Hi, we have a customer who builds turnkey test benches for food and water labs. They want a gas chromatograph with a mass spectrometer and a robot autosampler, as one system they can set into their own benches and run over the network. Reckon on 150 systems a year.

The sampler works from 2 mL vials (12 x 32 mm) and 20 mL headspace vials (22.5 x 75.5 mm), in racks with the standard 127.8 x 85.5 mm footprint. At least 140 small and 40 large ones should be loaded at once. It has to warm and shake five headspace vials together at 130 °C, bake out sampling fibres and wash its syringe. The head carries 0.45 kg and should cross from the farthest vial to the inlet within 2 s. The oven takes two columns on 180 mm cages, runs to 400 °C and must be back from 300 to 50 °C in 6 minutes. The mass spectrometer gets up to 1 mL/min of helium. Its backing pump stands on the floor and connects by KF16.

The bench gives us 1,200 mm of width, 900 of depth and 1,400 of height, moving parts included; only the oven door and the hoses may go beyond. The total stays under 125 kg, and nothing over 60 kg should have to be carried in one go. Supply is 230 V, 2.7 kW at most. IEC 61010-1 applies. Septum, liner and columns get changed often, so routine service has to work with the sampler in place. For making it we have our own sheet metal, machining and assembly shop, plus regular suppliers for castings, mouldings, extrusions, springs, coatings, circuit boards and vacuum parts.

## Design

**Fitting three machines on one bench**

The chromatograph (GC) is 580 wide and the mass spectrometer (MS) 322. Behind one another they would be over 1,000 deep, against 900 allowed. Side by side they take 906 of width, and the heated transfer line goes straight through the GC's left wall into the oven. They stay separate cabinets, so they can be carried in separately.

The sampler must reach 140 small and 40 large vials, the inlet, a shaker, a fibre oven and a wash vial. With these places spread over about 750 of width, a jointed arm on one post would have to reach at least 375 to either side, and the play of its joints grows with that reach. A Cartesian gantry over the GC uses free air instead. It stands on the GC, not on the bench, so moving the cabinet doesn't shift the inlet under the needle.

**Travels**

From the wash vial to the last headspace column is 752 mm, so X gets 760. Y gets 280 and reaches the front vials at 241. Z is set by the inlet: the needle guide touches the septum nut after 290 and the needle goes on for 50, so 340 of the 350 is used.

**Keeping the needle level when the arm is out**

The tower (about 4.5 kg) and arm (2.5 kg) hang far forward at full Y. About the X rail that is 44 N x 0.42 m + 25 N x 0.17 m = 23 N m of twist.

The beam is therefore a closed chamber, with an open channel behind a 6 mm web for rail and belt. The chamber's torsion constant is about 2.3 million mm4. At mid-span between the legs the needle drops 23,000 x 623 / (4 x 26,000 x 2.3 million) x 420 = 0.03 mm. The same walls slit open have about 10,000 mm4, and the needle would drop 6 mm. The 29 x 60 legs add about 0.03 mm there, and up to twice that when the head stands over one of them. The sheet cabinet below is softer and has to be measured.

The two Y carriages sit 61 apart. The rear one is pulled with (44 x 358 + 25 x 111) / 61 = 304 N and the front one is pressed with 373 N, against a rating of 2.8 kN. On X, the two blocks share the twist: 11.5 N m over a 15 mm rail is about 770 N on each side of a 4.6 kN block.

**Drives**

A ball screw of 5 mm lead would need 4,800 rpm for 400 mm/s, above the safe whirling speed of a 16 mm screw this long. Toothed belts do it at 400 rpm.

- X: 60 mm per turn. 60 N needs 0.57 N m from a 1.2 N m closed-loop stepper. The 120 N peak needs 1.15 N m, so it exists only at low speed.
- Y: 40 mm per turn. 30 N needs 0.19 of 0.4 N m.
- Z: the same belt. A long spring pulls 6 to 28 N against a 12 N slide. With 4.4 N of payload, 10 N hangs on the motor at the top. A 0.3 N m spring brake holds 47 N when power fails. Low down the spring wins by 16 N, which leaves 24 of the rated 40 N to push guide and needle.
- Plunger: a 2 mm lead screw on a small stepper. 30 N at 30% efficiency takes 0.032 of 0.06 N m, but 40 mm/s means 1,200 rpm, where torque falls, so 30 N has to be checked there on the motor's curve.

The X motor lies inside the beam, where no spanner reaches. One steel plate, 3.4 thick, carries all four threads behind the motor's ears. It cannot turn, so a key from the rear also sets the belt.

**Piercing without bending the needle**

The needle is 0.7 mm thick and 57 long. A sprung foot rides ahead of it on two 4 mm rods and guides it through a 1 mm bore; the foot stops on the cap while the needle goes on. The bore is in a ring magnet, which also lifts headspace vials by their steel caps and lets go on a pulse. A carried vial passes 10 above its neighbours.

**An oven that heats and cools**

At 400 °C, 41 mm of ceramic fibre loses roughly 0.1 x 0.5 m² x 380 K / 0.041 m = 460 W. The door's pad is only 20 thick and adds some 80 W, so the 1,400 W coil still has some 860 W left to ramp with. For cooling, mass is the enemy: the liner is 0.46 stainless and weighs about 1.2 kg; double the gauge would double the heat in it. Three flaps on one shaft open an intake and two exhausts. Cold air comes through the plinth and rises in the back wall to the fan's eye, away from the exhaust. The fan motor sits outside the insulation on a long shaft.

**Vacuum and ion path**

1 mL/min is 0.017 mbar L/s. A 71 L/s turbopump holds about 2.4 x 10^-4 mbar, where helium's free path is some 0.7 m against a 0.26 m flight. Source and quadrupole return to the same axis on dowels in one milled chamber. Every electrical feedthrough is in its walls or floor, so no lead in the vacuum hangs on the lid. The source's power supply sits on top of it and has to be unplugged first.

**Making 150 a year**

- Cabinets: laser-cut and bent steel, mostly powder-coated or galvanised, with no dedicated tools.
- Beam, arm, tower and clamps: 6063 extrusions, sawn and drilled. The dovetail under the beam comes free with the profile, and all modules clamp to it.
- Most of the sampler's brackets and carriages: milled 6061; small round parts are turned.
- Shaped covers and the racks: ABS and polypropylene mouldings from soft tools, with 1° of draft and 3° on shut-offs.
- Rails, motors, pumps, power supplies, ceramics and valves are bought.

**Cables and gas**

The head's flat cables and purge line run through a 10 x 21 chain behind the beam, a second in the arm, and a loop in the tower. The sampler draws up to 11 A at 24 V through a 12.5 A fuse. Its four beam sockets are keyed differently. Gas lines are brazed into the hot inlet and detector, and their screwed joints lie in the cold, at the gas blocks and the rear unions.

**Assembly and service**

The oven is built aside and set on the GC floor, followed by panels, deck and gas parts. The MS slides up from the left. Legs, beam and modules follow, then arm and tower on dowels. The GC's top cover goes on after these, sliding in from the front under the modules, and comes off the same way after two screws. The septum nut stands free in a 46 mm hole of the inlet hatch, columns come out through the oven door, and the GC's board and power supply pull out at the rear on a drawer.

**Check against the brief**

- Vials: met, 162 small and 45 large against 140 and 40, in six racks of 127.8 x 85.5.
- Space: met without the guard that is still to come, 1,086 x 782 x 1,236 of 1,200 x 900 x 1,400 with the gantry at its extremes.
- Crossing time: met by calculation, 556 mm at 400 mm/s plus ramps, 1.5 of the 2 s.
- Payload 0.45 kg: met on drive force and brake for a tool on the slide, 10 N against 40 and 47. The foot's magnet holds only 5 N, so it is for vials.
- Power: not shown yet, and to be tested. 1,425 W for heater and fan, plus 32.6 A at 24 V through supplies of 90% efficiency, makes 2.29 kW at 230 V and leaves 406 W of the 2.7 kW for the backing pump. The 90% is assumed, so the pump has to be chosen and the sum redone with its rating, the supplies' real efficiency and the coil's tolerance. An 1,800 W coil would make it 2.69 kW and leave the pump nothing, and the relay can only switch a coil fully on or off, so the coil has 1,400 W. How much this slows the oven's ramp has to be tested.
- Mass: to be weighed, in total and for each single lift. The budget is 100 kg (50 GC, 35 MS, 15 sampler); a piece-by-piece tally comes nearer 113, of 125 allowed. It must also be split by lift, as the GC may have outgrown its 50 and no lift may pass 60.
- Columns: met, two 180 cages, each 24 thick, hang on one hook about 90 long.
- Oven at 400 °C: to be tested. Cooling: estimated at 5 minutes, to be tested.
- Shaker: six places for five vials, met. 130 °C is to be tested, and warm-up is slow: 0.57 kg x 900 x 110 K / 50 W is 19 minutes before losses.
- Washing: met, four nests for 10 mL vials lie within the travels. Fibre bake-out and headspace sampling: not met yet, and then to be tested. A fibre holder or a heated headspace tool fits the syringe's seat, but neither is designed yet. How the plunger's drive pushes out the fibre, and how a gas syringe is held, heated and purged, has to be worked out. Both must be ready before release, each within the 0.45 kg.
- Helium flow: to be tested. KF16: met at the turbopump's own flange, whose hose leaves through a 34 mm hole in the rear panel.
- Network: a port on each instrument is drawn. Running the system through them is not shown; the software has to be written and tested.
- Service with the sampler in place: met without the guard. The 78.5 long liner has some 240 free above the septum nut, and a 180 cage passes the oven's 280 opening.
- IEC 61010-1: not met yet, and then to be tested. The gantry has no guard. The Stop key and the emergency button under the screen each drop a latched relay that cuts the motors and shuts the Z brake; the button does it by breaking the enable line, without the processor. Before release, a clear guard must close off the gantry's travel, with a door switch that drops the same relay. It has to open for service, let the detector's hydrogen out at the top if the flame fails, and fit the bench's space and the 12 kg that the tally leaves.

Other trade-offs: the shaker lid's knob and the shaker's hangers stand higher than a carried vial's base, so the path must go round them and has to be worked out before release. Panel screws bite only about three turns in sheet.

design.py (build123d, millimetres) builds the pieces and their assembly, and ends with product, the parts list, where each made piece names the folder of its shop programs. Its other words: bodies: what moves as one, the first standing still; joins: how the copies of a body hold; joints: a tree, each at 0 in the pose drawn; stops: copies that meet at the end of a range; loops: pins that close a linkage; couples: gears, screws, belts and cables; springs: their two ends; cables: drawn only; order: each copy with the way it comes from, and how far; show: about six seconds of the product at work; yearly: how many are made in a year; spec: the ratings, loads, sizes and flows of such a product; drives: what moves each axis; tools: tool points with their payload. Part 1 of 8:

FILE: design.py
"""Gas chromatograph (GC) with mass spectrometer (MS) and rail sampler.

x runs to the right, y to the rear, z up, from the GC's front left bottom corner. Pieces that occur once are drawn on
that common datum, so that mating pieces share their hole patterns; pieces that repeat are drawn about their own origin.
"""
import math
from collections import namedtuple

from build123d import *


# ---------------------------------------------------------------- stock and standards
CHASSIS, PANEL, SKIN, THIN, FOIL = 1.9, 1.52, 1.21, 0.91, 0.46  # sheet gauges
PLATE, THICK_PLATE = 6.35, 9.53
WALL, DRAFT = 3, 1  # of moulded covers
GATE_ROOM = 0.7  # over the vestige of a moulding's gate
SLOPE = math.tan(math.radians(DRAFT))
SHUT_OFF = math.tan(math.radians(3))  # the lean of an edge along which core and cavity shut on each other
PITCH = {2: 0.4, 2.5: 0.45, 3: 0.5, 4: 0.7, 5: 0.8, 6: 1, 8: 1.25, 10: 1, 12: 1, 16: 1}  # ISO metric: coarse up to M8, fine above
CLEARANCE = {2: 2.4, 2.5: 2.9, 2.9: 3.4, 3: 3.4, 4: 4.5, 5: 5.5, 6: 6.6, 8: 9}
COUNTERBORE = {2: 4.3, 2.5: 5.2, 2.9: 6.5, 3: 6.5, 4: 8.2, 5: 10.2}
TAPPING_PILOT = 2.3
CLINCH = {4: (5.4, 7.9), 5: (6.4, 8.7)}  # shank and body of clinch nuts
BUSHING, SMALL_BUSHING, LEAD_BUSHING = 25.4, 9.5, 6.4  # holes for cable bushings
DOWEL = (4, 12)
CUT = Mode.SUBTRACT
HERE = Location()
WAY = {"+x": Vector(1, 0, 0), "-x": Vector(-1, 0, 0), "+y": Vector(0, 1, 0), "-y": Vector(0, -1, 0), "+z": Vector(0, 0, 1), "-z": Vector(0, 0, -1)}
PLANES = {"x": Plane.YZ, "y": Plane.XZ, "z": Plane.XY}  # sketches read (y, z), (x, z) and (x, y)


# ---------------------------------------------------------------- sketch and feature helpers
def about(middle, size):
    return middle - size / 2, middle + size / 2


def row(middle, pitch, count):
    return [middle + (k - (count - 1) / 2) * pitch for k in range(count)]


def grid(us, vs):
    return [(u, v) for u in us for v in vs]


def ring(radius, count, start=0, centre=(0, 0)):
    turns = [math.radians(start + 360 * k / count) for k in range(count)]
    return [(centre[0] + radius * math.cos(a), centre[1] + radius * math.sin(a)) for a in turns]


def point(axis, level, spot):
    """The point at `level` on an axis and at `spot` on the other two."""
    coordinates = list(spot)
    coordinates.insert("xyz".index(axis), level)
    return Vector(*coordinates)


def frame(origin, z="+z", x=None):
    """A place with its z axis (and x axis) along named directions."""
    return Location(Plane(origin, x_dir=WAY[x or ("+y" if z[1] == "x" else "+x")], z_dir=WAY[z]))


def work_plane(axis, level):
    return Plane(point(axis, level, (0, 0)), x_dir=PLANES[axis].x_dir, z_dir=PLANES[axis].z_dir)


def outline(axis, corners, level):
    """A sketch across an axis; a corner's third number is its radius."""
    with BuildSketch(work_plane(axis, level), mode=Mode.PRIVATE) as sketch:
        with BuildLine():
            Polyline([corner[:2] for corner in corners], close=True)
        make_face()
        for u, v, radius in (corner for corner in corners if len(corner) == 3 and corner[2]):
            fillet(sketch.vertices().sort_by_distance((u, v, 0))[0], radius)
    return sketch.sketch


def prism(axis, corners, span, mode=Mode.ADD):
    extrude(outline(axis, corners, span[0]), amount=span[1] - span[0], dir=WAY["+" + axis], mode=mode)


def rect(u, v, radius=0):
    return [(u[0], v[0], radius), (u[1], v[0], radius), (u[1], v[1], radius), (u[0], v[1], radius)]


def block(x, y, z, mode=Mode.ADD):
    with Locations((sum(x) / 2, sum(y) / 2, sum(z) / 2)):
        Box(abs(x[1] - x[0]), abs(y[1] - y[0]), abs(z[1] - z[0]), mode=mode)


def rounds(axis, spots, diameter, span, mode=Mode.ADD):
    with Locations(*[frame(point(axis, sum(span) / 2, spot), "+" + axis) for spot in spots]):
        Cylinder(diameter / 2, abs(span[1] - span[0]), mode=mode)


def holes(axis, spots, diameter, span):
    rounds(axis, spots, diameter, span, CUT)


def slots(axis, spots, length, width, span, turn=0):
    with BuildSketch(work_plane(axis, span[0])) as sketch:
        with Locations(*spots):
            SlotOverall(length, width, rotation=turn)
    extrude(sketch.sketch, amount=span[1] - span[0], dir=WAY["+" + axis], mode=CUT)


def hexagon(across_flats, span, mode=Mode.ADD):
    prism("z", ring(across_flats / math.sqrt(3), 6), span, mode)


def turned(profile, places=(HERE,), mode=Mode.ADD):
    """Revolves a profile of (radius, z) about the z axis of each place."""
    with BuildSketch(Plane.XZ) as sketch:
        with BuildLine():
            Polyline(profile, close=True)
        make_face()
    shape = revolve(sketch.sketch, Axis.Z, mode=Mode.PRIVATE)
    with Locations(*places):
        add(shape, mode=mode)


def tapered(corners, span, mode=Mode.ADD):
    """Extrudes an outline upward with the mould's draft."""
    extrude(outline("z", corners, span[0]), amount=span[1] - span[0], taper=DRAFT, mode=mode)


def round_room(room, pick):
    """Fillets the sharp edges of a moulding's hollow whose middles `pick` takes: its inside corners get half the wall"""
    def sharp(edge):
        first, second = (face.normal_at(edge @ 0.5) for face in room.faces() if edge in face.edges())
        return first.get_angle(second) > 35 and not room.part.is_inside(edge @ 0.5 + (first - second).normalized() * 0.05)
    fillet([edge for edge in room.edges() if pick(edge @ 0.5) and sharp(edge)], WALL / 2)


def blind(places, diameter, depth):
    """Holes that run down from each place and end in the drill's point."""
    r = diameter / 2
    turned([(0, 0), (r, 0), (r, -depth), (0, -depth - 0.6 * r)], places, CUT)


def lead_in(places, diameter, size=0.5):
    """A chamfer in the mouth of the bore that runs down from each place."""
    r = diameter / 2
    turned([(0, 0), (r + size, 0), (r, -size), (0, -size)], places, CUT)


def tapped(places, size, depth, run_on=0):
    """Blind tapped holes that run down from each place: full thread, then the tap drill and its point."""
    core, drilled = (size - PITCH[size]) / 2, depth + 1.5 * PITCH[size] + 0.1 + run_on
    turned([(0, 0), (size / 2, 0), (size / 2, -depth), (core, -depth), (core, -drilled), (0, -drilled - 0.6 * core)], places, CUT)


def folded(line, thickness, radius):
    """Outline of sheet that lies left of a line (right, if the thickness is negative), with its bend radii."""
    points, near, far = [Vector(*p) for p in line], [], []
    runs = [(b - a).normalized() for a, b in zip(points, points[1:])]
    for here, before, after in zip(points, [runs[0], *runs], [*runs, runs[-1]]):
        across = Vector(-before.Y - after.Y, before.X + after.X) * (thickness / (1 + before.dot(after)))
        turn = before.cross(after).Z * thickness
        radii = (0, 0) if abs(turn) < 1e-6 else (radius + abs(thickness), radius)[::1 if turn > 0 else -1]
        near.append((here.X, here.Y, radii[0]))
        far.append((here.X + across.X, here.Y + across.Y, radii[1]))
    return near + far[::-1]


def bent(axis, line, span, thickness, radius=None):
    prism(axis, folded(line, thickness, radius or abs(thickness)), span)


def pan(face, level, u, v, thickness, flanges, radius=None, short=None):
    """A panel whose outside looks toward `face`, with flanges (at u0, u1, v0, v1) folded away from that side.
    radius: inside radius of the first two; short: {flange number: its span} where one is cut back."""
    normal, inward = face[1], -1 if face[0] == "+" else 1
    first, second = (axis for axis in "xyz" if axis != normal)
    radii = [radius or thickness] * 2 + [thickness] * 2
    edges = [*u, *v]
    flat = [edge + way * (r + thickness) * bool(high) for edge, way, r, high in zip(edges, (1, -1, 1, -1), radii, flanges)]
    prism(normal, rect(flat[:2], flat[2:]), sorted((level, level + inward * thickness)))
    for k, high in enumerate(flanges):
        if high:
            across, along, span = (first, second, flat[2:]) if k < 2 else (second, first, flat[:2])
            way = -1 if k % 2 else 1
            line = [(flat[k] + way, level), (edges[k], level), (edges[k], level + inward * high)]
            side = -way * inward
            if across > normal:
                line, side = [p[::-1] for p in line], -side
            bent(along, line, (short or {}).get(k, span), side * thickness, radii[k])


def thread(size, start, end, male=False):
    return {"male": male, "d": size, "pitch": PITCH[size], "from": list(Vector(start)), "to": list(Vector(end))}


class Screws:
    """A pattern of like screws. Their heads bear at `level`, they point along `way`, and pass `grip` before they bite.
    `places` repeats the pattern; `body` is what it moves with. All are stainless A2; those that travel, turn or shake get thread lock."""
    every = []

    def __init__(self, size, way, level, spots, grip, body="frame", places=(HERE,)):
        self.kind, numbers = size.split()
        self.name = f"{self.kind} screw {numbers}"
        self.d, self.length = (float(n) for n in numbers.lstrip("M").split("x"))
        self.way, self.grip, self.body, self.places = WAY[way], grip, body, list(places)
        back = ("-" if way[0] == "+" else "+") + way[1]
        self.heads = [frame(point(way[1], level, spot), back) for spot in spots]
        self.first = sum(len(other.heads) * len(other.places) for other in Screws.every if other.name == self.name)
        Screws.every.append(self)

    def at(self, depth, on):
        return [on * head * Pos(0, 0, -depth) for head in self.heads]

    def clear(self, counterbore=0, on=HERE):
        """Clearance holes through the grip, with the head's counterbore or countersink."""
        r, head = CLEARANCE[self.d] / 2, COUNTERBORE.get(self.d, 0) / 2
        mouth = [(0, counterbore), (head, counterbore), (head, 0), (r, 0)] if counterbore else [(0, 0), (r, 0)]
        if self.kind == "Sunk":
            mouth = [(0, 0), (1.12 * self.d, 0), (r, r - 1.12 * self.d)]
        turned([*mouth, (r, -self.grip), (0, -self.grip)], self.at(0, on), CUT)

    def depth(self):
        return self.length - self.grip + 1.5 * PITCH.get(self.d, 1) + 0.05

    def tap(self, through=0, on=HERE):
        """The threads: through a wall of that thickness, or blind; pilot holes for tapping screws."""
        if through or self.kind == "Tapping":
            with Locations(*self.at(self.grip, on)):
                Cylinder((TAPPING_PILOT if self.kind == "Tapping" else self.d) / 2, through or self.depth(), align=(Align.CENTER, Align.CENTER, Align.MAX), mode=CUT)
        else:
            tapped(self.at(self.grip, on), self.d, self.depth())

    def threads(self, depth=0):
        """The same threads, as a bought unit lists them."""
        return [thread(self.d, a.position, b.position) for a, b in zip(self.at(self.grip, HERE), self.at(self.grip + (depth or self.depth()), HERE))]

    def copies(self, place=None):
        count = len(self.heads)
        chosen = range(len(self.places)) if place is None else [place]
        return [f"{self.name}-{self.first + k * count + n + 1}" for k in chosen for n in range(count)]


class Dowels:
    """A pattern of ISO 2338 pins across the joint at `level`. They are pressed `deep` into the piece that lies toward `way`,
    and slide into reamed holes of the other. `places` repeats the pattern"""
    every = []

    def __init__(self, way, level, spots, body="frame", places=(HERE,), deep=DOWEL[1] / 2):
        back = ("-" if way[0] == "+" else "+") + way[1]
        self.mouths, self.body, self.places, self.deep = [frame(point(way[1], level, spot), back) for spot in spots], body, list(places), deep
        self.first = sum(len(other.mouths) * len(other.places) for other in Dowels.every)
        Dowels.every.append(self)

    def ream(self, mouths, diameter, depth, through):
        if through:
            with Locations(*mouths):
                Cylinder(diameter / 2, through, align=(Align.CENTER, Align.CENTER, Align.MAX), mode=CUT)
        else:
            blind(mouths, diameter, depth + 1)

    def press(self, through=0, on=HERE):
        self.ream([on * mouth for mouth in self.mouths], DOWEL[0] - 0.02, self.deep, through)

    def slip(self, through=0, on=HERE):
        self.ream([on * mouth * Rot(180, 0, 0) for mouth in self.mouths], DOWEL[0] + 0.02, DOWEL[1] - self.deep, through)

    def copies(self, place=None):
        count = len(self.mouths)
        return [f"Dowel-{self.first + k * count + n + 1}" for k in (range(len(self.places)) if place is None else [place]) for n in range(count)]


def dowel_places():
    return [place * mouth * Pos(0, 0, -pattern.deep) for pattern in Dowels.every for place in pattern.places for mouth in pattern.mouths]


def screw_places(name):
    return [place * head for pattern in Screws.every if pattern.name == name for place in pattern.places for head in pattern.heads]


def make_screw(name):
    """ISO 4762 cap, ISO 7380 button, ISO 10642 countersunk and ISO 4026 set screws, DIN 464 thumb screws, and pan-head tapping screws."""
    kind, _, numbers = name.split()
    d, length = (float(n) for n in numbers.lstrip("M").split("x"))
    key = {2: 1.5, 2.5: 2, 3: 2.5, 4: 3, 5: 4, 6: 5, 8: 6}.get(d, 2) * (1 if kind == "Cap" else 0.8 if kind != "Set" else 0.6)
    cap = {2: 1.9, 2.5: 2.25, 3: 2.75, 4: 3.5, 5: 4.25, 6: 5, 8: 6.5}.get(d)
    head = {"Cap": [(d / 2, 0), (cap, 0), (cap, d), (0, d)],
            "Button": [(d / 2, 0), (0.95 * d, 0), (0.86 * d, 0.22 * d), (0.42 * d, 0.55 * d), (0, 0.55 * d)],
            "Tapping": [(d / 2, 0), (0.95 * d, 0), (0.95 * d, 0.48 * d), (0.62 * d, 0.83 * d), (0, 0.83 * d)],
            "Sunk": [(d / 2, -0.62 * d), (1.12 * d, 0), (0, 0)],
            "Thumb": [(d / 2, 0), (d, 0), (d, 5), (2 * d, 5), (2 * d, 7.5), (0, 7.5)],
            "Set": [(d / 2, 0), (0, 0)]}[kind]
    with BuildPart() as screw:
        turned([(0, -length), (0.39 * d, -length), (d / 2, 0.11 * d - length), *head])
        if kind == "Thumb":
            holes("z", ring(2 * d, 24), 0.8, (5, 7.5))  # knurl
        else:
            hexagon(key, (head[-1][1] - 0.4 * d, head[-1][1]), CUT)
    return screw.part


def make_ring(bore, outside, height):
    """Washers, sleeves, bearing rings and the like; they stand on z = 0."""
    with BuildPart() as part:
        turned(rect((bore / 2, outside / 2), (0, height)))
    return part.part


def make_nut(size, across_flats, height):
    with BuildPart() as nut:
        hexagon(across_flats, (0, height))
        holes("z", [(0, 0)], size, (0, height))
    return nut.part


def make_o_ring(bore, cord):
    with BuildPart() as seal:
        Torus((bore + cord) / 2, cord / 2)
    return seal.part


def make_bushing(hole, length=6.5):
    """A nylon cable bushing; its collar lies on the wall at z = 0."""
    r, wall = hole / 2, 1 if hole < 20 else 1.5
    with BuildPart() as bushing:
        turned([(r - wall, -length), (r - 0.4, -length), (r + 0.04, 0.8 - length), (r + 0.04, 0), (r + 1.2, 0), (r + 1.2, 1.2), (r - wall, 1.2)])
    return bushing.part


def make_pad(diameter, height):
    """Self-adhesive rubber buffer, from z = 0 down."""
    with BuildPart() as pad:
        turned([(0, 0), (diameter / 2, 0), (0.42 * diameter, -height), (0, -height)])
    return pad.part


# ---------------------------------------------------------------- bought drive parts
Rail = namedtuple("Rail", "width height pitch screw sink top gap block_width block_length holes thread_depth")
RAIL_15 = Rail(15, 10, 40, 3, 4.5, 16, 4, 32, 42.1, (20, 25), 4)  # miniature profile rails
RAIL_12 = Rail(12, 8, 25, 3, 4.5, 13, 3, 27, 34.7, (15, 20), 3.5)
RAIL_12_LONG = RAIL_12._replace(block_length=45.4, holes=(20, 20))
RAIL_7 = Rail(7, 4.8, 15, 2, 2.3, 8, 1.5, 17, 22.5, (8, 12), 2.5)
Motor = namedtuple("Motor", "side length encoder bolts hole pilot shaft shaft_length")  # hole: tapped up to NEMA 17, plain in NEMA 23
NEMA_23 = Motor(56.4, 56, 14, 47.14, 5.1, 38.1, 6.35, 24)  # closed-loop steppers
EAR, EAR_ROOM = 5, 4.8  # thickness of the NEMA 23 flange's ears, and radius of the room behind each
NEMA_17 = Motor(42.3, 38, 9, 31, 3, 22, 5, 23)
NEMA_17_BRAKED, BRAKE = NEMA_17._replace(encoder=17, shaft_length=22), (39, 12)  # the brake lies between motor and encoder
NEMA_11 = Motor(28, 32, 10, 23, 2.5, 22, 5, 85)
Belt = namedtuple("Belt", "pitch width land tooth back")  # land, tooth: inside the pitch line; back: outside it
HTD_3 = Belt(3, 9, 0.38, 1.5, 0.9)
GT_2 = Belt(2, 6, 0.25, 1, 0.4)
PULLEY_TEETH, PULLEY_HUB = 20, 7
SWITCH, SWITCH_HOLES = (20, 6), grid((0, 6), [0])  # proximity switch: it senses steel over the top face of its -x end, and its lead leaves at the other
SWITCH_GAP = 0.8  # to its flag: half the range
CHAIN, ANCHOR, ANCHOR_BASE = (10, 21), 18, 2  # height and width of the cable chains (7 x 16 inside); length and floor of their end brackets
HARNESS_WAY = 22  # holes for the head's harness, which fills an eighth of them; its plugs pass


def pitch_radius(belt, teeth=PULLEY_TEETH):
    return teeth * belt.pitch / (2 * math.pi)


def belt_middle(belt):
    """From the end of a pulley's hub to the middle of its belt."""
    return PULLEY_HUB + 1.5 + belt.width / 2


def rail_holes(rail, span):
    return row(sum(span) / 2, rail.pitch, int((span[1] - span[0] - 10) // rail.pitch) + 1)


def rail_section(rail, play=0.0):
    w, waist, h = rail.width / 2 + play, 0.42 * rail.width + play, rail.height
    half = [(w, 0), (w, 0.45 * h), (waist, 0.58 * h), (waist, 0.68 * h), (w, 0.8 * h), (w, h + play)]
    return half + [(-u, v) for u, v in half[::-1]]


def make_rail(rail, span):
    with BuildPart() as part:
        prism("x", rail_section(rail), about(0, span[1] - span[0]))
        spots = [(x - sum(span) / 2, 0) for x in rail_holes(rail, span)]
        holes("z", spots, CLEARANCE[rail.screw], (0, rail.height))
        holes("z", spots, 2 * rail.screw, (rail.height - rail.sink, rail.height))
    return part.part


def block_spots(rail):
    return grid(about(0, rail.holes[0]), about(0, rail.holes[1]))


def block_threads(rail):
    return [thread(rail.screw, (*spot, rail.top), (*spot, rail.top - rail.thread_depth)) for spot in block_spots(rail)]


def make_block(rail):
    with BuildPart() as part:
        block(about(0, 0.65 * rail.block_length), about(0, rail.block_width), (rail.gap, rail.top))
        block(about(0, rail.block_length), about(0, rail.block_width - 0.6), (rail.gap, rail.top - 0.4))  # end caps and wipers
        prism("x", rail_section(rail, 0.04), about(0, rail.block_length), CUT)
        holes("z", block_spots(rail), rail.screw, (rail.top - rail.thread_depth, rail.top))
    return part.part


def bolt_square(motor):
    return grid(about(0, motor.bolts), about(0, motor.bolts))


def motor_threads(motor):
    return [thread(motor.hole, (*spot, 0), (*spot, -1.5 * motor.hole)) for spot in bolt_square(motor)]


def make_stepper(motor):
    """The flange lies on z = 0, the shaft points to +z, the encoder and its keyed socket sit on the rear."""
    with BuildPart() as case:
        block(about(0, motor.side), about(0, motor.side), (-motor.length, 0))
        chamfer(case.edges().filter_by(Axis.Z), min(motor.side / 12, 4))
        rounds("z", [(0, 0)], motor.pilot, (0, 2))
        rounds("z", [(0, 0)], 0.7 * motor.side, (-motor.length - motor.encoder, -motor.length))
        block((0, motor.side / 2), about(0, 12), (1 - motor.length - motor.encoder, -motor.length))
        holes("z", [(0, 0)], motor.shaft + 0.1, (-motor.length + 2, 2))
        holes("z", bolt_square(motor), motor.hole, (-1.5 * motor.hole, 0))
    return case.part


def ear_rooms(play=0):
    """Behind the ears of a NEMA 23 flange the body's corners are cut away, open along the diagonals."""
    with BuildSketch(work_plane("z", -EAR), mode=Mode.PRIVATE) as rooms:
        with PolarLocations(NEMA_23.bolts / math.sqrt(2) + EAR_ROOM, 4, 45):
            SlotCenterToCenter(2 * EAR_ROOM, 2 * (EAR_ROOM - play))
    return rooms.sketch


def make_eared_stepper():
    with BuildPart() as case:
        add(make_stepper(NEMA_23))
        extrude(ear_rooms(), amount=EAR - NEMA_23.length, mode=CUT)
    return case.part


def make_brake_stepper():
    motor = NEMA_17_BRAKED
    with BuildPart() as case:
        add(make_stepper(motor))
        rounds("z", [(0, 0)], BRAKE[0], (-motor.length - BRAKE[1], -motor.length))
    return case.part


def make_stepper_shaft(motor, flat=True):
    with BuildPart() as shaft:
        r = motor.shaft / 2
        turned([(0, 2.1 - motor.length), (r, 2.1 - motor.length), (r, motor.shaft_length - 0.3), (r - 0.3, motor.shaft_length), (0, motor.shaft_length)])
        if flat:
            block((r - 0.5, r + 1), about(0, motor.shaft), (4, motor.shaft_length), CUT)
    return shaft.part


def toothed_wheel(belt, teeth, start):
    """Flanges and teeth, from z = start up."""
    r, top = pitch_radius(belt, teeth) - belt.land, start + belt.width + 3
    turned([(0, start), (r + 1.9, start), (r + 1.9, start + 1), (r, start + 1), (r, top - 1), (r + 1.9, top - 1), (r + 1.9, top), (0, top)])
    holes("z", ring(r - 0.1, teeth), 0.6 * belt.pitch, (start + 1, top - 1))


def pulley_threads(bore):
    return [thread(3, (bore / 2, 0, PULLEY_HUB / 2), (8, 0, PULLEY_HUB / 2))]


def make_pulley(belt, bore, teeth=PULLEY_TEETH):
    with BuildPart() as pulley:
        rounds("z", [(0, 0)], 16, (0, PULLEY_HUB))
        toothed_wheel(belt, teeth, PULLEY_HUB)
        holes("z", [(0, 0)], bore, (0, 30))
        holes("x", [(0, PULLEY_HUB / 2)], 3, (0, 8))
    return pulley.part


def make_idler(belt):
    """The wheel, whose belt runs about z = 0."""
    with BuildPart() as idler:
        toothed_wheel(belt, PULLEY_TEETH, -belt.width / 2 - 1.5)
        holes("z", [(0, 0)], 7.1, about(0, 20))
    return idler.part


def make_idler_sleeve(belt, stand, bore):
    """The inner races, with a collar that stands off the seat at z = -stand."""
    with BuildPart() as sleeve:
        side = belt.width / 2 + 1.55
        turned([(bore / 2, -stand), (5, -stand), (5, -side), (3.5, -side), (3.5, side), (5, side), (5, side + 0.45), (bore / 2, side + 0.45)])
    return sleeve.part


def make_belt(belt, centres, teeth=PULLEY_TEETH):
    """It lies round a 20-tooth wheel at the origin and a wheel of `teeth` at x = centres."""
    small, large = pitch_radius(belt), pitch_radius(belt, teeth)
    lean = math.asin((large - small) / centres)
    run, along, out = centres * math.cos(lean), Vector(math.cos(lean), math.sin(lean)), Vector(-math.sin(lean), math.cos(lean))
    flank = ((-0.3, belt.land), (-0.15, belt.tooth), (0.15, belt.tooth), (0.3, belt.land))
    marks = row(run / 2, belt.pitch, int((run - small - large) / belt.pitch))
    inside = [(0, belt.land), *((s + u * belt.pitch, depth) for s in marks for u, depth in flank), (run, belt.land)]
    loops = []
    for side in ([(0, -belt.back), (run, -belt.back)], inside):
        upper = [along * s + out * (small - depth) for s, depth in side]
        lower = [Vector(p.X, -p.Y) for p in upper[::-1]]
        ends = Vector(centres + large - side[0][1], 0), Vector(side[0][1] - small, 0)
        loops.append(Wire([*Wire.make_polygon(upper, close=False).edges(), Edge.make_three_point_arc(upper[-1], ends[0], lower[0]),
                           *Wire.make_polygon(lower, close=False).edges(), Edge.make_three_point_arc(lower[-1], ends[1], upper[0])]))
    with BuildPart() as part:
        extrude(Face(loops[0], loops[1:]).translate((0, 0, -belt.width / 2)), amount=belt.width, dir=(0, 0, 1), clean=False)
    return part.part


def make_standoff(height, size=3, across_flats=5.5):
    with BuildPart() as part:
        hexagon(across_flats, (0, height))
        holes("z", [(0, 0)], size, (0, height))
    return part.part


def switch_screws(place, body="frame"):
    return Screws("Cap M2x6", "-z", 3, SWITCH_HOLES, 3, body, [place])


def make_proximity_switch():
    length, side = SWITCH
    with BuildPart() as switch:
        block(about(0, length), about(0, side), (0, side))
        holes("z", SWITCH_HOLES, CLEARANCE[2], (0, side))
        holes("z", SWITCH_HOLES, COUNTERBORE[2], (3, side))
    return switch.part


def anchor_screws(place, body="frame"):
    return Screws("Button M3x5", "-z", ANCHOR_BASE, grid(about(0, 8), [0]), ANCHOR_BASE, body, [place])


def make_cable_anchor():
    """The chain hooks into its cheeks, and the cables are tied down between them; they run along x."""
    high, wide = CHAIN
    with BuildPart() as anchor:
        block(about(0, ANCHOR), about(0, wide), (0, ANCHOR_BASE + high))
        block(about(0, ANCHOR), about(0, wide - 3), (ANCHOR_BASE, ANCHOR_BASE + high), CUT)
        holes("z", grid(about(0, 8), [0]), CLEARANCE[3], (0, ANCHOR_BASE))
    return anchor.part


# ================================================================ SAMPLER: X beam
BEAM_X, BEAM_Y, BEAM_Z = (-164, 690), (200, 315), (687, 792)
BEAM_WALL, END_CAP = 3, 16
BEAM_FLOOR = (695, 699)
DOVETAIL, DOVETAIL_LEAN = (220, 250), 4  # under the floor, behind the front apron
WEB = (277, 283)
X_TRAVEL, Y_TRAVEL, Z_TRAVEL, PLUNGER_TRAVEL, GUIDE_TRAVEL = (-30, 730), 280, 350, 65, 50
BUFFER = 4
X_RAIL, X_RAIL_Z = (-162, 688), 770
X_BLOCKS = (-108.5, -65.5)
X_BLOCK_FACE = WEB[1] + RAIL_15.top
X_CARRIAGE, CARRIAGE_BACK = (-130, -44), 309
X_MOTOR, X_IDLER, X_PULLEY_Z = 659, -151, 730
X_MOTOR_SLOT = (X_MOTOR - 20, BEAM_X[1] + 20), WEB, about(X_PULLEY_Z, NEMA_23.pilot + 1)  # open to the end, where the motor goes in
NUT_PLATE, NUT_PLATE_PLAY, NUT_PLATE_BACK, NUT_PLATE_ARM = 3.42, 0.3, 5, 2  # its gauge, its play round the motor, and the widths of its back and arms
X_BELT_Y = WEB[1] + 0.5 + belt_middle(HTD_3)
X_BELT_BACK = X_PULLEY_Z + pitch_radius(HTD_3) + HTD_3.back
X_CLAMP, CLAMP_LENGTH, CLAMP_SCREWS, BELT_SQUEEZE = -95.5, 24, 14, 0.04
SADDLE_X, TONGUE_Z, SADDLE_Y = (-81, -47), (764, 788), (317, 337)
BEAM_PORTS = [(207, 785), (207, 703), (273, 785), (308, 693)]
MOTION_BOARD, MOTION_BOARD_AT = (250, 72), (-30, 739)  # it is plugged up outside, and slides in at the left end
MOTION_HOLES = grid(row(0, 80, 4), (-31, 19))
MOTION_PLUGS = {"plunger": (-97, 30), "z": (-63, 30), "y": (-17, 30), "x": (17, 30), "brake": (48, 30), "head": (72, 30), "homes": (101, 30),
                "lamp": (-100, -30), "link": (-79, -30), "conditioner": (-26, -30), "agitator": (-1.75, -30), "supply": (23, -29), "purge": (104, -31)}
STANDOFF, BOARD, WASHER = 8, 1.6, 1.6
BEAM_SOCKETS = grid((600, 575, 550, 525), [709])  # supply, GC signals, agitator, conditioner; their leads cross 9 under the belt, each into its own bushing in the web
CHAIN_WAY = (420, 713)
PURGE_INLET, PURGE_X, PURGE_Y, PURGE_Z = (630, 722), 640, (BEAM_Y[1], BEAM_Y[1] + 16), (704, 732)  # the purge manifold, behind the beam
PURGE_OUTLETS = [frame((x, sum(PURGE_Y) / 2, PURGE_Z[0]), "-z") for x in about(PURGE_X, 22)]  # tool, conditioner
PURGE_NIPPLE, PURGE_COIL = 8, 20
STATUS_LAMP = (698, 714)
X_HOME = (-116, 749.5)  # the carriage's pin comes over the switch 3 before the buffer
TROUGH_X, TROUGH_Z, X_CHAIN_Y, X_CHAIN_END = (-150, 340), 741, 356, 305  # behind the beam

MOTION_BOARD_PLACE = frame((MOTION_BOARD_AT[0], WEB[0] - STANDOFF, MOTION_BOARD_AT[1]), "-y")
BEAM_SOCKET_PLACES = [frame((x, BEAM_Y[1], z), "+y") for x, z in BEAM_SOCKETS]
X_MOTOR_PLACE = frame((X_MOTOR, WEB[0], X_PULLEY_Z), "+y", "+z")
X_PULLEY_PLACE = frame((X_MOTOR, WEB[1] + 0.5, X_PULLEY_Z), "+y", "+z")
X_IDLER_PLACE = frame((X_IDLER, X_BELT_Y, X_PULLEY_Z), "+y")
MOTION_SPOTS = [(MOTION_BOARD_AT[0] + u, MOTION_BOARD_AT[1] + v) for u, v in MOTION_HOLES]
X_MOTOR_SPOTS = [(X_MOTOR + u, X_PULLEY_Z + v) for u, v in bolt_square(NEMA_23)]
X_RAIL_SCREWS = Screws("Cap M3x10", "-y", WEB[1] + 5.5, grid(rail_holes(RAIL_15, X_RAIL), [X_RAIL_Z]), 5.5)
X_MOTOR_SCREWS = Screws("Button M4x20", "-y", WEB[1] + WASHER, X_MOTOR_SPOTS, WASHER + WEB[1] - WEB[0] + EAR)  # through web and ears into the nut plate, with thread lock
X_PULLEY_SCREW = Screws("Set M3x5", "-x", NEMA_23.shaft / 2 + 4.5, [(0, PULLEY_HUB / 2)], 0, "x rotor", [X_PULLEY_PLACE])
X_IDLER_SCREW = Screws("Button M4x25", "-y", X_BELT_Y + 6.5, [(X_IDLER, X_PULLEY_Z)], X_BELT_Y + 6.5 - WEB[1])
X_BLOCK_SCREWS = Screws("Cap M3x8", "-y", X_BLOCK_FACE + 4.5, [(x + u, X_RAIL_Z + v) for x in X_BLOCKS for u, v in block_spots(RAIL_15) if v < 0 or not SADDLE_X[0] - 5 < x + u], 4.5, "carriage")
X_TONGUE_SCREWS = Screws("Cap M3x8", "-y", X_BLOCK_FACE + 4.5, grid(about(X_BLOCKS[1], RAIL_15.holes[0]), [X_RAIL_Z + 12.5]), 4.5, "carriage")
X_JAW_SCREWS = Screws("Cap M3x10", "+z", X_BELT_BACK - 6, grid(about(X_CLAMP, CLAMP_SCREWS), [305]), 6, "carriage")
SADDLE_SCREWS = Screws("Cap M5x35", "-y", SADDLE_Y[1], grid(about(sum(SADDLE_X) / 2, 20), [770]), SADDLE_Y[1] - SADDLE_Y[0], "carriage")
REAR_COVER_SCREWS = Screws("Button M3x6", "-y", BEAM_Y[1], grid(row(sum(BEAM_X) / 2, 200, 5), [693]), PANEL)
LEFT_CAP_SCREWS = Screws("Cap M3x20", "+x", BEAM_X[0] - 12, BEAM_PORTS, 12)
RIGHT_CAP_SCREWS = Screws("Cap M3x20", "-x", BEAM_X[1] + 12, BEAM_PORTS, 12)
MOTION_BOARD_SCREWS = Screws("Button M3x5", "+y", WEB[0] - STANDOFF - BOARD, MOTION_SPOTS, BOARD)
MOTION_POST_SCREWS = Screws("Button M3x10", "-y", WEB[1], MOTION_SPOTS, 6)
X_SWITCH_SCREWS = switch_screws(frame((X_HOME[0], WEB[1], X_HOME[1]), "+y"))
X_FLAG = Dowels("+y", X_BELT_Y - HTD_3.width / 2, [(X_CLAMP, X_HOME[1])], "carriage", deep=10)
SADDLE_DOWELS = Dowels("-y", SADDLE_Y[0], grid([-65], about(sum(TONGUE_Z) / 2, 15)), "carriage")
TROUGH_SCREWS = Screws("Button M3x6", "-y", BEAM_Y[1] + PANEL, grid(row(sum(TROUGH_X) / 2, 210, 3), [TROUGH_Z - 13]), PANEL)
TROUGH_ANCHOR_SCREWS = anchor_screws(Pos(X_CHAIN_END, X_CHAIN_Y, TROUGH_Z))
PURGE_SPOTS = grid([PURGE_X], about(sum(PURGE_Z) / 2, 18))
PURGE_SCREWS = Screws("Cap M4x20", "-y", PURGE_Y[1], PURGE_SPOTS, PURGE_Y[1] - PURGE_Y[0])


def beam_section():
    """A closed chamber in front for motor and board, and an open channel behind the web for rail and belt."""
    (front, rear), (low, top), (under, floor) = BEAM_Y, BEAM_Z, BEAM_FLOOR
    lip = rear - PANEL
    outside = [(front, low, 1), (front + BEAM_WALL, low), (front + BEAM_WALL, under, 1), (DOVETAIL[0] + DOVETAIL_LEAN, under), (DOVETAIL[0], low + 0.3),
               (DOVETAIL[1], low + 0.3), (DOVETAIL[1] - DOVETAIL_LEAN, under), (303, under, 1), (303, low, 1), (lip, low), (lip, floor),
               (WEB[1], floor, 1), (WEB[1], top - BEAM_WALL, 1), (rear, top - BEAM_WALL), (rear, top, 1), (front, top, 2)]
    inner, roof = front + BEAM_WALL, top - BEAM_WALL
    chamber = [(211, floor, 1), (WEB[0], floor, 1), (WEB[0], 781, 1), (269, 781, 2), (269, roof, 1), (211, roof, 1), (211, 781, 2), (inner, 781, 1), (inner, 707, 1), (211, 707, 2)]
    return outside, chamber


def make_beam():
    outside, chamber = beam_section()
    with BuildPart() as beam:
        prism("x", outside, BEAM_X)
        prism("x", chamber, BEAM_X, CUT)
        X_RAIL_SCREWS.tap(6)
        X_IDLER_SCREW.tap(6)
        holes("y", X_MOTOR_SPOTS, 6.6, WEB)  # the motor shifts 1.3 each way to tighten the belt
        slots("y", [(sum(X_MOTOR_SLOT[0]) / 2, X_PULLEY_Z)], X_MOTOR_SLOT[0][1] - X_MOTOR_SLOT[0][0], NEMA_23.pilot + 0.2, WEB)
        holes("y", [CHAIN_WAY], HARNESS_WAY + 2, WEB)
        holes("y", BEAM_SOCKETS, SMALL_BUSHING, WEB)
        MOTION_POST_SCREWS.clear()
        X_SWITCH_SCREWS.tap(6, *X_SWITCH_SCREWS.places)
        REAR_COVER_SCREWS.tap()
        LEFT_CAP_SCREWS.tap()
        RIGHT_CAP_SCREWS.tap()
    return beam.part


def make_nut_plate():
    """The X motor's four nuts in one, as no spanner reaches into the beam's chamber. It slips over the NEMA 23 body from the rear,
    and its tapped lugs lie in the rooms behind the ears. It is open toward the end cap, and one arm passes under the motor"""
    window, span = NEMA_23.side + 2 * NUT_PLATE_PLAY, (-EAR - NUT_PLATE, -EAR)
    blank = rect(about(0, window + 2 * NUT_PLATE_ARM), (-window / 2 - NUT_PLATE_BACK, NEMA_23.side / 2), 2)
    with BuildPart() as plate:
        prism("z", blank, span)
        block(about(0, window), about(0, window), span, CUT)
        extrude(ear_rooms(NUT_PLATE_PLAY), amount=-NUT_PLATE)  # lugs
        prism("z", blank, span, Mode.INTERSECT)
        X_MOTOR_SCREWS.tap(NUT_PLATE, X_MOTOR_PLACE.inverse())
    return plate.part


def end_cap(span, screws):
    prism("x", rect(BEAM_Y, BEAM_Z, 2), span)
    inner = (span[0], span[1] - WALL) if span[0] > 0 else (span[0] + WALL, span[1])
    prism("x", rect((218, 266), (691, 788), 8), inner, CUT)
    prism("x", rect((280, 311), (703, 758), 8), inner, CUT)
    screws.clear(END_CAP - 12)


def make_left_end_cap():
    with BuildPart() as cap:
        end_cap((BEAM_X[0] - END_CAP, BEAM_X[0]), LEFT_CAP_SCREWS)
    return cap.part


def make_right_end_cap():
    with BuildPart() as cap:
        end_cap((BEAM_X[1], BEAM_X[1] + END_CAP), RIGHT_CAP_SCREWS)
        holes("y", [STATUS_LAMP], 5, (BEAM_Y[0], 219))
    return cap.part


def make_status_lamp():
    with BuildPart() as lamp:
        turned([(0, 0), (3, 0), (3, 0.8), (1.5, 1.5), (0, 1.5)])
        rounds("z", [(0, 0)], 4.95, (-13, 0))
    return lamp.part


def make_beam_cover():
    with BuildPart() as cover:
        prism("y", rect((BEAM_X[0] + 0.5, BEAM_X[1] - 0.5), (BEAM_Z[0], TONGUE_Z[0] - 2), 1), (BEAM_Y[1] - PANEL, BEAM_Y[1]))
        REAR_COVER_SCREWS.clear()
        holes("y", BEAM_SOCKETS, 12.2, (310, 320))
        holes("y", [CHAIN_WAY], BUSHING, (310, 320))
        TROUGH_SCREWS.tap(PANEL)
        holes("y", PURGE_SPOTS, CLINCH[4][0], (310, 320))
    return cover.part


def make_chain_trough():
    """The X chain rolls in it, away from the belt and the sockets."""
    lip = X_CHAIN_Y + CHAIN[1] / 2 + 4.5
    with BuildPart() as trough:
        bent("x", [(BEAM_Y[1], TROUGH_Z - 20), (BEAM_Y[1], TROUGH_Z), (lip, TROUGH_Z), (lip, TROUGH_Z + 14)], TROUGH_X, -PANEL)
        TROUGH_SCREWS.clear()
        TROUGH_ANCHOR_SCREWS.tap(PANEL, *TROUGH_ANCHOR_SCREWS.places)
    return trough.part


def make_socket(keys, poles, male=False):
    """M12 flange socket to IEC 61076-2, held by a panel nut; the panel's face is z = 0. Its keys stand at these angles, and let only its own plug in."""
    with BuildPart() as socket:
        turned([(0, -8), (6, -8), (6, 0), (7.5, 0), (7.5, 2), (6, 2), (6, 9), (4.5, 9), (4.5, 2), (0, 2)])
        rounds("z", [ring(4.3, 1, turn)[0] for turn in keys], 1.5, (2, 9))
        if male:
            rounds("z", ring(2.5, poles), 1, (2, 8))
        else:
            holes("z", ring(2.5, poles), 1, (-4, 2))
    return socket.part


def make_purge_manifold():
    """One drilling feeds two solenoid valves from the nipple; each has its own outlet below."""
    (_, rear), (_, top), stations = PURGE_Y, PURGE_Z, [(outlet.position.X, outlet.position.Y) for outlet in PURGE_OUTLETS]
    with BuildPart() as manifold:
        block(about(PURGE_X, 44), PURGE_Y, PURGE_Z)
        rounds("z", stations, 15, (top, top + PURGE_COIL))
        rounds("y", [PURGE_INLET], 10, (rear, rear + PURGE_NIPPLE))
        holes("y", [PURGE_INLET], 2, (stations[0][1], rear + PURGE_NIPPLE))
        holes("x", [(stations[0][1], PURGE_INLET[1])], 2, about(PURGE_X, 24))
        holes("z", stations, 2, (PURGE_Z[0], PURGE_INLET[1]))  # the valves' seats lie in these
        holes("z", stations, 5, (PURGE_Z[0], PURGE_Z[0] + 6))
        PURGE_SCREWS.clear()
    return manifold.part


def make_bulkhead_union():
    with BuildPart() as union:
        turned([(1, -8), (6, -8), (6, 0), (7.5, 0), (7.5, 4), (5, 4), (5, 12), (1, 12)])
    return union.part


def make_motion_board():
    with BuildPart() as board:
        prism("z", rect(about(0, MOTION_BOARD[0]), about(0, MOTION_BOARD[1])), (0, BOARD))
        holes("z", MOTION_HOLES, 3.2, (0, BOARD))
    return board.part


def make_x_carriage():
    bottom = X_RAIL_Z - 18
    clamp = about(X_CLAMP, CLAMP_LENGTH)
    with BuildPart() as carriage:
        prism("y", [(X_CARRIAGE[0], bottom, 2), (clamp[0], bottom, 5), (clamp[0], X_BELT_BACK), (clamp[1], X_BELT_BACK), (clamp[1], bottom, 5), (X_CARRIAGE[1], bottom, 2),
                    (X_CARRIAGE[1], TONGUE_Z[1], 2), (X_CARRIAGE[0], TONGUE_Z[1], 2)], (X_BLOCK_FACE, CARRIAGE_BACK))
        block(SADDLE_X, (CARRIAGE_BACK, SADDLE_Y[0]), TONGUE_Z)  # tongue through the rear slot
        block(clamp, (X_BELT_Y - HTD_3.width / 2, X_BLOCK_FACE), (X_BELT_BACK, bottom + 1.5))  # anvil of the belt clamp
        X_BLOCK_SCREWS.clear(6)
        X_TONGUE_SCREWS.clear(14)
        SADDLE_SCREWS.tap(18)
        SADDLE_DOWELS.press(18)
        X_FLAG.press(17)
        X_JAW_SCREWS.tap()
    return carriage.part


def belt_bed(belt, across, back):
    """The belt's seat in a jaw, under its back at z = `back`: the lands squeeze it, and grooves at its pitch take the teeth."""
    bed = back - belt.back - belt.land + BELT_SQUEEZE
    block(about(0, CLAMP_LENGTH), across, (bed, back), CUT)
    for x in row(0, belt.pitch, CLAMP_LENGTH // belt.pitch):
        block(about(x, 0.6 * belt.pitch + 0.05), across, (back - belt.back - belt.tooth - 0.1, bed), CUT)


def make_x_jaw():
    """The belt's back lies on z = 0, its middle on y = 0."""
    edge = HTD_3.width / 2
    with BuildPart() as jaw:
        block(about(0, CLAMP_LENGTH), (-edge, CARRIAGE_BACK - X_BELT_Y), (-6, 0))
        belt_bed(HTD_3, (-edge, edge + 1.5), 0)
        X_JAW_SCREWS.clear(on=Pos(-X_CLAMP, -X_BELT_Y, -X_BELT_BACK))
    return jaw.part


# ================================================================ SAMPLER: Y arm
ARM_X, ARM_Y, ARM_Z = (-92, 28), (205, 590), (794, 849)
ARM_WALL, ARM_ROOF, ARM_PAD, ARM_TAIL = 3.5, 845, 841, 3.04
TOWER_BACK = 197
ARM_PORTS = grid((-86, 22), (800, 843))
Y_RAIL, Y_RAIL_X = (209, 586), sum(SADDLE_X) / 2
Y_BLOCKS = (228, ARM_Y[1] - BUFFER - Y_TRAVEL - RAIL_12.block_length / 2)
TABLE_Z, TABLE, RIB = (818, ARM_PAD - RAIL_12.top), 9, 12  # the table is 1 thicker at the belt jaw
AXIS_STAND, DRIVE_PLATE = 26, 6  # a pulley's axis from the wall that carries it; its plate's thickness
Y_PULLEY_Z, Y_MOTOR, Y_IDLER, Y_CLAMP, Y_BELT_X = ARM_ROOF - AXIS_STAND, 566, 222, 255, -41
MOTOR_TO_BELT = DRIVE_PLATE + 0.5 + belt_middle(GT_2)
IDLER_STAND, IDLER_SLOT = 5.5, 6.4  # an idler shifts 1.5 each way to tighten its belt
JAW, ANVIL = 5.77, CHASSIS
JAW_SCREW = 11  # from the middle of the belt

# The Y and Z drives share their pieces. Their z is the pulley's axis and their +y points to the wall that carries them.
Y_MOTOR_PLACE = frame((Y_BELT_X + MOTOR_TO_BELT, Y_MOTOR, Y_PULLEY_Z), "-x", "-y")
Y_IDLER_PLACE = frame((Y_BELT_X, Y_IDLER, Y_PULLEY_Z), "-x", "-y")
Y_JAW_PLACE = frame((Y_BELT_X, Y_CLAMP, TABLE_Z[0]), "-z", "-y")
Y_RAIL_SCREWS = Screws("Cap M3x8", "+z", ARM_PAD - 3.5, grid([Y_RAIL_X], rail_holes(RAIL_12, Y_RAIL)), 3.5, "arm")
Y_BLOCK_SCREWS = Screws("Cap M3x12", "+z", TABLE_Z[1] - TABLE, [(Y_RAIL_X + v, y + u) for y in Y_BLOCKS for u, v in block_spots(RAIL_12)], TABLE, "carriage")
Y_JAW_SCREWS = Screws("Cap M3x12", "+z", TABLE_Z[0] - JAW - ANVIL, grid([Y_BELT_X - JAW_SCREW], about(Y_CLAMP, CLAMP_SCREWS)), JAW + ANVIL, "carriage")
Y_MOTOR_PLATE_SCREWS = Screws("Sunk M3x10", "-z", ARM_Z[1], grid([Y_BELT_X + MOTOR_TO_BELT - DRIVE_PLATE / 2], about(Y_MOTOR, 16)), 4, "arm")
Y_IDLER_SPOTS = grid([Y_BELT_X + IDLER_STAND + DRIVE_PLATE / 2], about(Y_IDLER, 16))
Y_IDLER_FIELD = about(Y_IDLER_SPOTS[0][0], 8), about(Y_IDLER, 28), (ARM_ROOF, ARM_Z[1])
Y_IDLER_PLATE_SCREWS = Screws("Button M3x10", "-z", ARM_Z[1], Y_IDLER_SPOTS, 4, "arm")
ARM_NOSE_SCREWS = Screws("Cap M4x12", "+y", ARM_Y[0] - 3.5, ARM_PORTS, 3.5, "arm")
ARM_TAIL_SCREWS = Screws("Button M4x12", "-y", ARM_Y[1] + ARM_TAIL, ARM_PORTS, ARM_TAIL, "arm")
TOWER_SCREWS = Screws("Button M4x12", "+y", TOWER_BACK - 6, grid((-98.5, -37), (809, 834)), 6, "arm")
NOSE_CABLE_WAY = (-10.5, 820)
NOSE_DOWELS = Dowels("+y", ARM_Y[0], grid((Y_RAIL_X, 11), [(ARM_PAD + ARM_Z[1]) / 2]), "arm")
TOWER_DOWELS = Dowels("+y", TOWER_BACK, grid((-76, -22), [838]), "arm", deep=6.5)
Y_SWITCH_SCREWS = switch_screws(frame((-77, 222, ARM_ROOF), "-z", "-y"), "arm")  # it senses the front block
CABLE_ARM_X, CABLE_ARM_Z, Y_CHAIN_X, CABLE_ARM_WAY = (-43, -30), (795, 795 + CHASSIS), -18.5, (-46, X_CHAIN_Y)
X_CHAIN_START, Y_CHAIN_START, Y_CHAIN_END = -70, 238, 385
CABLE_ARM_SCREWS = Screws("Button M3x8", "-x", SADDLE_X[1] + CHASSIS, grid([sum(SADDLE_Y) / 2], (779, 788)), CHASSIS, "carriage")
X_ANCHOR_SCREWS = anchor_screws(frame((X_CHAIN_START, X_CHAIN_Y, CABLE_ARM_Z[0]), "-z"), "carriage")
Y_ANCHOR_SCREWS = anchor_screws(frame((Y_CHAIN_X, Y_CHAIN_START, CABLE_ARM_Z[1]), "+z", "+y"), "carriage")

ROOF_ANCHOR_SCREWS = anchor_screws(frame((Y_CHAIN_X, Y_CHAIN_END, ARM_ROOF), "-z", "+y"), "arm")


def arm_section():
    (left, right), (low, top), wall = ARM_X, ARM_Z, ARM_WALL
    pad = about(Y_RAIL_X, 18)
    return [(left, low, 1), (left + 10, low, 1), (left + 10, low + 10, 2), (left + wall, low + 10, 1), (left + wall, top - 10, 1), (left + 10, top - 10, 2), (left + 10, ARM_ROOF, 1),
            (pad[0], ARM_ROOF, 1), (pad[0], ARM_PAD), (pad[1], ARM_PAD), (pad[1], ARM_ROOF, 1), (right - 22, ARM_ROOF, 1), (right - 22, ARM_PAD), (right - 10, ARM_PAD, 0.5), (right - 10, top - 10, 1), (right - wall, top - 10, 1),
            (right - wall, low + 10, 1), (right - 10, low + 10, 2), (right - 10, low, 1), (right, low, 1), (right, top, 3), (left, top, 3)]


def make_arm():
    with BuildPart() as arm:
        prism("y", arm_section(), ARM_Y)
        Y_RAIL_SCREWS.tap()
        Y_MOTOR_PLATE_SCREWS.clear()
        slots("z", Y_IDLER_SPOTS, IDLER_SLOT, CLEARANCE[3], Y_IDLER_FIELD[2], 90)
        ARM_NOSE_SCREWS.tap()
        NOSE_DOWELS.press()
        ARM_TAIL_SCREWS.tap()
        for screws in (Y_SWITCH_SCREWS, ROOF_ANCHOR_SCREWS):
            screws.tap(ARM_Z[1] - ARM_ROOF, *screws.places)
    return arm.part


def make_arm_nose():
    with BuildPart() as nose:
        prism("y", rect((ARM_X[0] - 14, ARM_X[1]), ARM_Z, 3), (TOWER_BACK, ARM_Y[0]))
        ARM_NOSE_SCREWS.clear(4.5)
        TOWER_SCREWS.tap(8)
        TOWER_DOWELS.press(8)
        NOSE_DOWELS.slip(8)
        holes("y", [NOSE_CABLE_WAY], HARNESS_WAY, (TOWER_BACK, ARM_Y[0]))
    return nose.part


def make_arm_tail():
    with BuildPart() as tail:
        prism("y", rect(ARM_X, ARM_Z, 3), (ARM_Y[1], ARM_Y[1] + ARM_TAIL))
        block((SADDLE_X[0] - 0.6, SADDLE_X[1] + 1), (ARM_Y[1], ARM_Y[1] + ARM_TAIL), (ARM_Z[0], TABLE_Z[1] + 1), CUT)  # the saddle passes here
        block((SADDLE_X[1], CABLE_ARM_X[1] + 1), (ARM_Y[1], ARM_Y[1] + ARM_TAIL), (ARM_Z[0], CABLE_ARM_Z[1] + 8), CUT)  # and the cable arm
        ARM_TAIL_SCREWS.clear()
    return tail.part


def make_saddle():
    nose, foot, under, land = ARM_Y[0] + BUFFER, TONGUE_Z[0], TABLE_Z[1] - TABLE, about(Y_CLAMP, CLAMP_LENGTH + 2)
    with BuildPart() as saddle:
        prism("x", [(nose, under), (land[0], under), (land[0], TABLE_Z[0]), (land[1], TABLE_Z[0]), (land[1], under), (SADDLE_Y[0], under, 8), (SADDLE_Y[0], foot), (SADDLE_Y[1], foot),
                    (SADDLE_Y[1], TABLE_Z[1], 3), (nose, TABLE_Z[1])], SADDLE_X)
        prism("x", [(nose, under), (nose, TABLE_Z[0] - 6), (SADDLE_Y[0], ARM_Z[0] + 4, 6.5), (SADDLE_Y[0], TONGUE_Z[1]), (SADDLE_Y[1], TONGUE_Z[1]), (SADDLE_Y[1], under)], about(Y_RAIL_X, RIB))
        Y_BLOCK_SCREWS.clear()
        Y_JAW_SCREWS.tap(10)
        SADDLE_SCREWS.clear()
        SADDLE_DOWELS.slip(20)
        CABLE_ARM_SCREWS.tap()
    return saddle.part


def make_cable_arm():
    """It carries the carriage's ends of the X chain and the Y chain, and the cables between them."""
    (left, right), side = CABLE_ARM_X, SADDLE_X[1]
    front, pad, rear = about(Y_CHAIN_START, ANCHOR), Y_CHAIN_X + CHAIN[1] / 2, about(X_CHAIN_Y, 34)
    with BuildPart() as arm:
        bent("y", [(side, 774), (side, CABLE_ARM_Z[1]), (right, CABLE_ARM_Z[1])], (SADDLE_Y[0] + 1, SADDLE_Y[1] - 1), -CHASSIS)
        prism("z", [(left, front[0], 2), (pad, front[0], 2), (pad, front[1] + 14, 2), (right, front[1] + 14, 2), (right, rear[1], 2), (X_CHAIN_START - ANCHOR / 2, rear[1], 2),
                    (X_CHAIN_START - ANCHOR / 2, rear[0], 2), (left, rear[0], 2)], CABLE_ARM_Z)
        holes("z", [CABLE_ARM_WAY], BUSHING, CABLE_ARM_Z)
        CABLE_ARM_SCREWS.clear()
        for screws in (X_ANCHOR_SCREWS, Y_ANCHOR_SCREWS):
            screws.tap(CHASSIS, *screws.places)
    return arm.part


def make_belt_jaw():
    """It lies on its carriage at z = 0; the belt runs along x, about y = 0."""
    edge = GT_2.width / 2
    with BuildPart() as jaw:
        block(about(0, CLAMP_LENGTH), (-edge - 0.5, JAW_SCREW + 5), (0, JAW))
        belt_bed(GT_2, (-edge - 0.5, edge + 1.5), JAW)
        holes("z", grid(about(0, CLAMP_SCREWS), [JAW_SCREW]), CLEARANCE[3], (0, JAW))
    return jaw.part


def make_belt_anvil():
    with BuildPart() as anvil:
        prism("z", rect(about(0, CLAMP_LENGTH), (-GT_2.width / 2 - 0.5, JAW_SCREW + 5), 1), (JAW, JAW + ANVIL))
        holes("z", grid(about(0, CLAMP_SCREWS), [JAW_SCREW]), CLEARANCE[3], (JAW, JAW + ANVIL))
    return anvil.part


def edge_threads(level):
    tapped([frame((x, AXIS_STAND, level), "+y") for x in about(0, 16)], 3, 6.8)


def make_motor_plate():
    with BuildPart() as plate:
        prism("z", rect(about(0, 44), (-22, AXIS_STAND), 1), (0, DRIVE_PLATE))
        holes("z", [(0, 0)], NEMA_17.pilot + 0.1, (0, DRIVE_PLATE))
        DRIVE_MOTOR_SCREWS[0].clear()
        edge_threads(DRIVE_PLATE / 2)
    return plate.part


def make_idler_plate():
    span = (-IDLER_STAND - DRIVE_PLATE, -IDLER_STAND)
    with BuildPart() as plate:
        prism("z", [(-12, AXIS_STAND), (-12, -8, 7), (12, -8, 7), (12, AXIS_STAND)], span)
        IDLER_SCREWS.clear()
        edge_threads(sum(span) / 2)
    return plate.part


# ================================================================ SAMPLER: Z tower, slide and syringe tool
TOWER_X, TOWER_Y, TOWER_Z = (-114, 11), (93, TOWER_BACK), (684, 1223)
COLUMN_X, COLUMN_Y, BACK_WALL = -32, 103, TOWER_BACK - 6
SIDE_WALL_Y, TOWER_CAP = 172, 4.76
COVER_X, COVER_Z = (TOWER_X[0] - WALL - 0.45, COLUMN_X), (905.8, 1236)
TOWER_PORTS = [(5, 109), (5, 187), (-25, 109), (-108.5, 192)]
NEEDLE = (-72, 137)
SLIDE_X, SLIDE_Z = about(NEEDLE[0], 44.45), (778, 1183)
SLIDE_BACK = BACK_WALL - RAIL_12.top
SLIDE_FACE = SLIDE_BACK - PLATE
Z_RAIL, Z_RAIL_X, Z_BLOCK = SLIDE_Z, -78, 802.5
Z_PULLEY_Y, Z_MOTOR, Z_IDLER, Z_CLAMP, Z_BELT_X = BACK_WALL - AXIS_STAND, 1209, 725, 1112, -44
LUG_FACE = Z_PULLEY_Y - 1
Z_STOP = (-66, Z_BLOCK + RAIL_12_LONG.block_length / 2 + Z_TRAVEL + 4)
SPRING_AT, SPRING_Z = (-101, SLIDE_BACK - PLATE / 2), (786, 1180)  # balance spring
FOOT_NOSE, FOOT_Z = 726, (736, 745)  # a vial that hangs from it clears the modules
GUIDE_BLOCK_Z, HOLDER_Z = (827, 857), (FOOT_Z[1] + GUIDE_TRAVEL, 875)
TOOL_SCREW_Z, CLIP_Z = about(841, 18), (800, 822)
TOOL_CHANNEL, TOOL_LEDGE, TOOL_STEP = 4, 4, 2  # the tool lies in a channel of the guide block, and hangs on its top by a ledge
VIAL_MAGNET, MAGNET_LEAD, TOOL_SOCKET = (15, 5), (-54, 167), (-58, 1045)
GUIDE_RODS, GUIDE_FACE = grid(about(NEEDLE[0], 31), [158]), 150
FLAG_WIDTH, FLAG_Y, FLAG_LOW = 7.938, (151.5, 169.5), GUIDE_BLOCK_Z[1] + SWITCH[1] + SWITCH_GAP  # the guide's flag
BARREL, BARREL_Z, SYRINGE_FLANGE, NEEDLE_LENGTH = 6.6, (789, 867), 3.2, 57  # 10 microlitre syringe
HOLDER_X, HOLDER_FACE = about(NEEDLE[0], 21), NEEDLE[1] - BARREL / 2
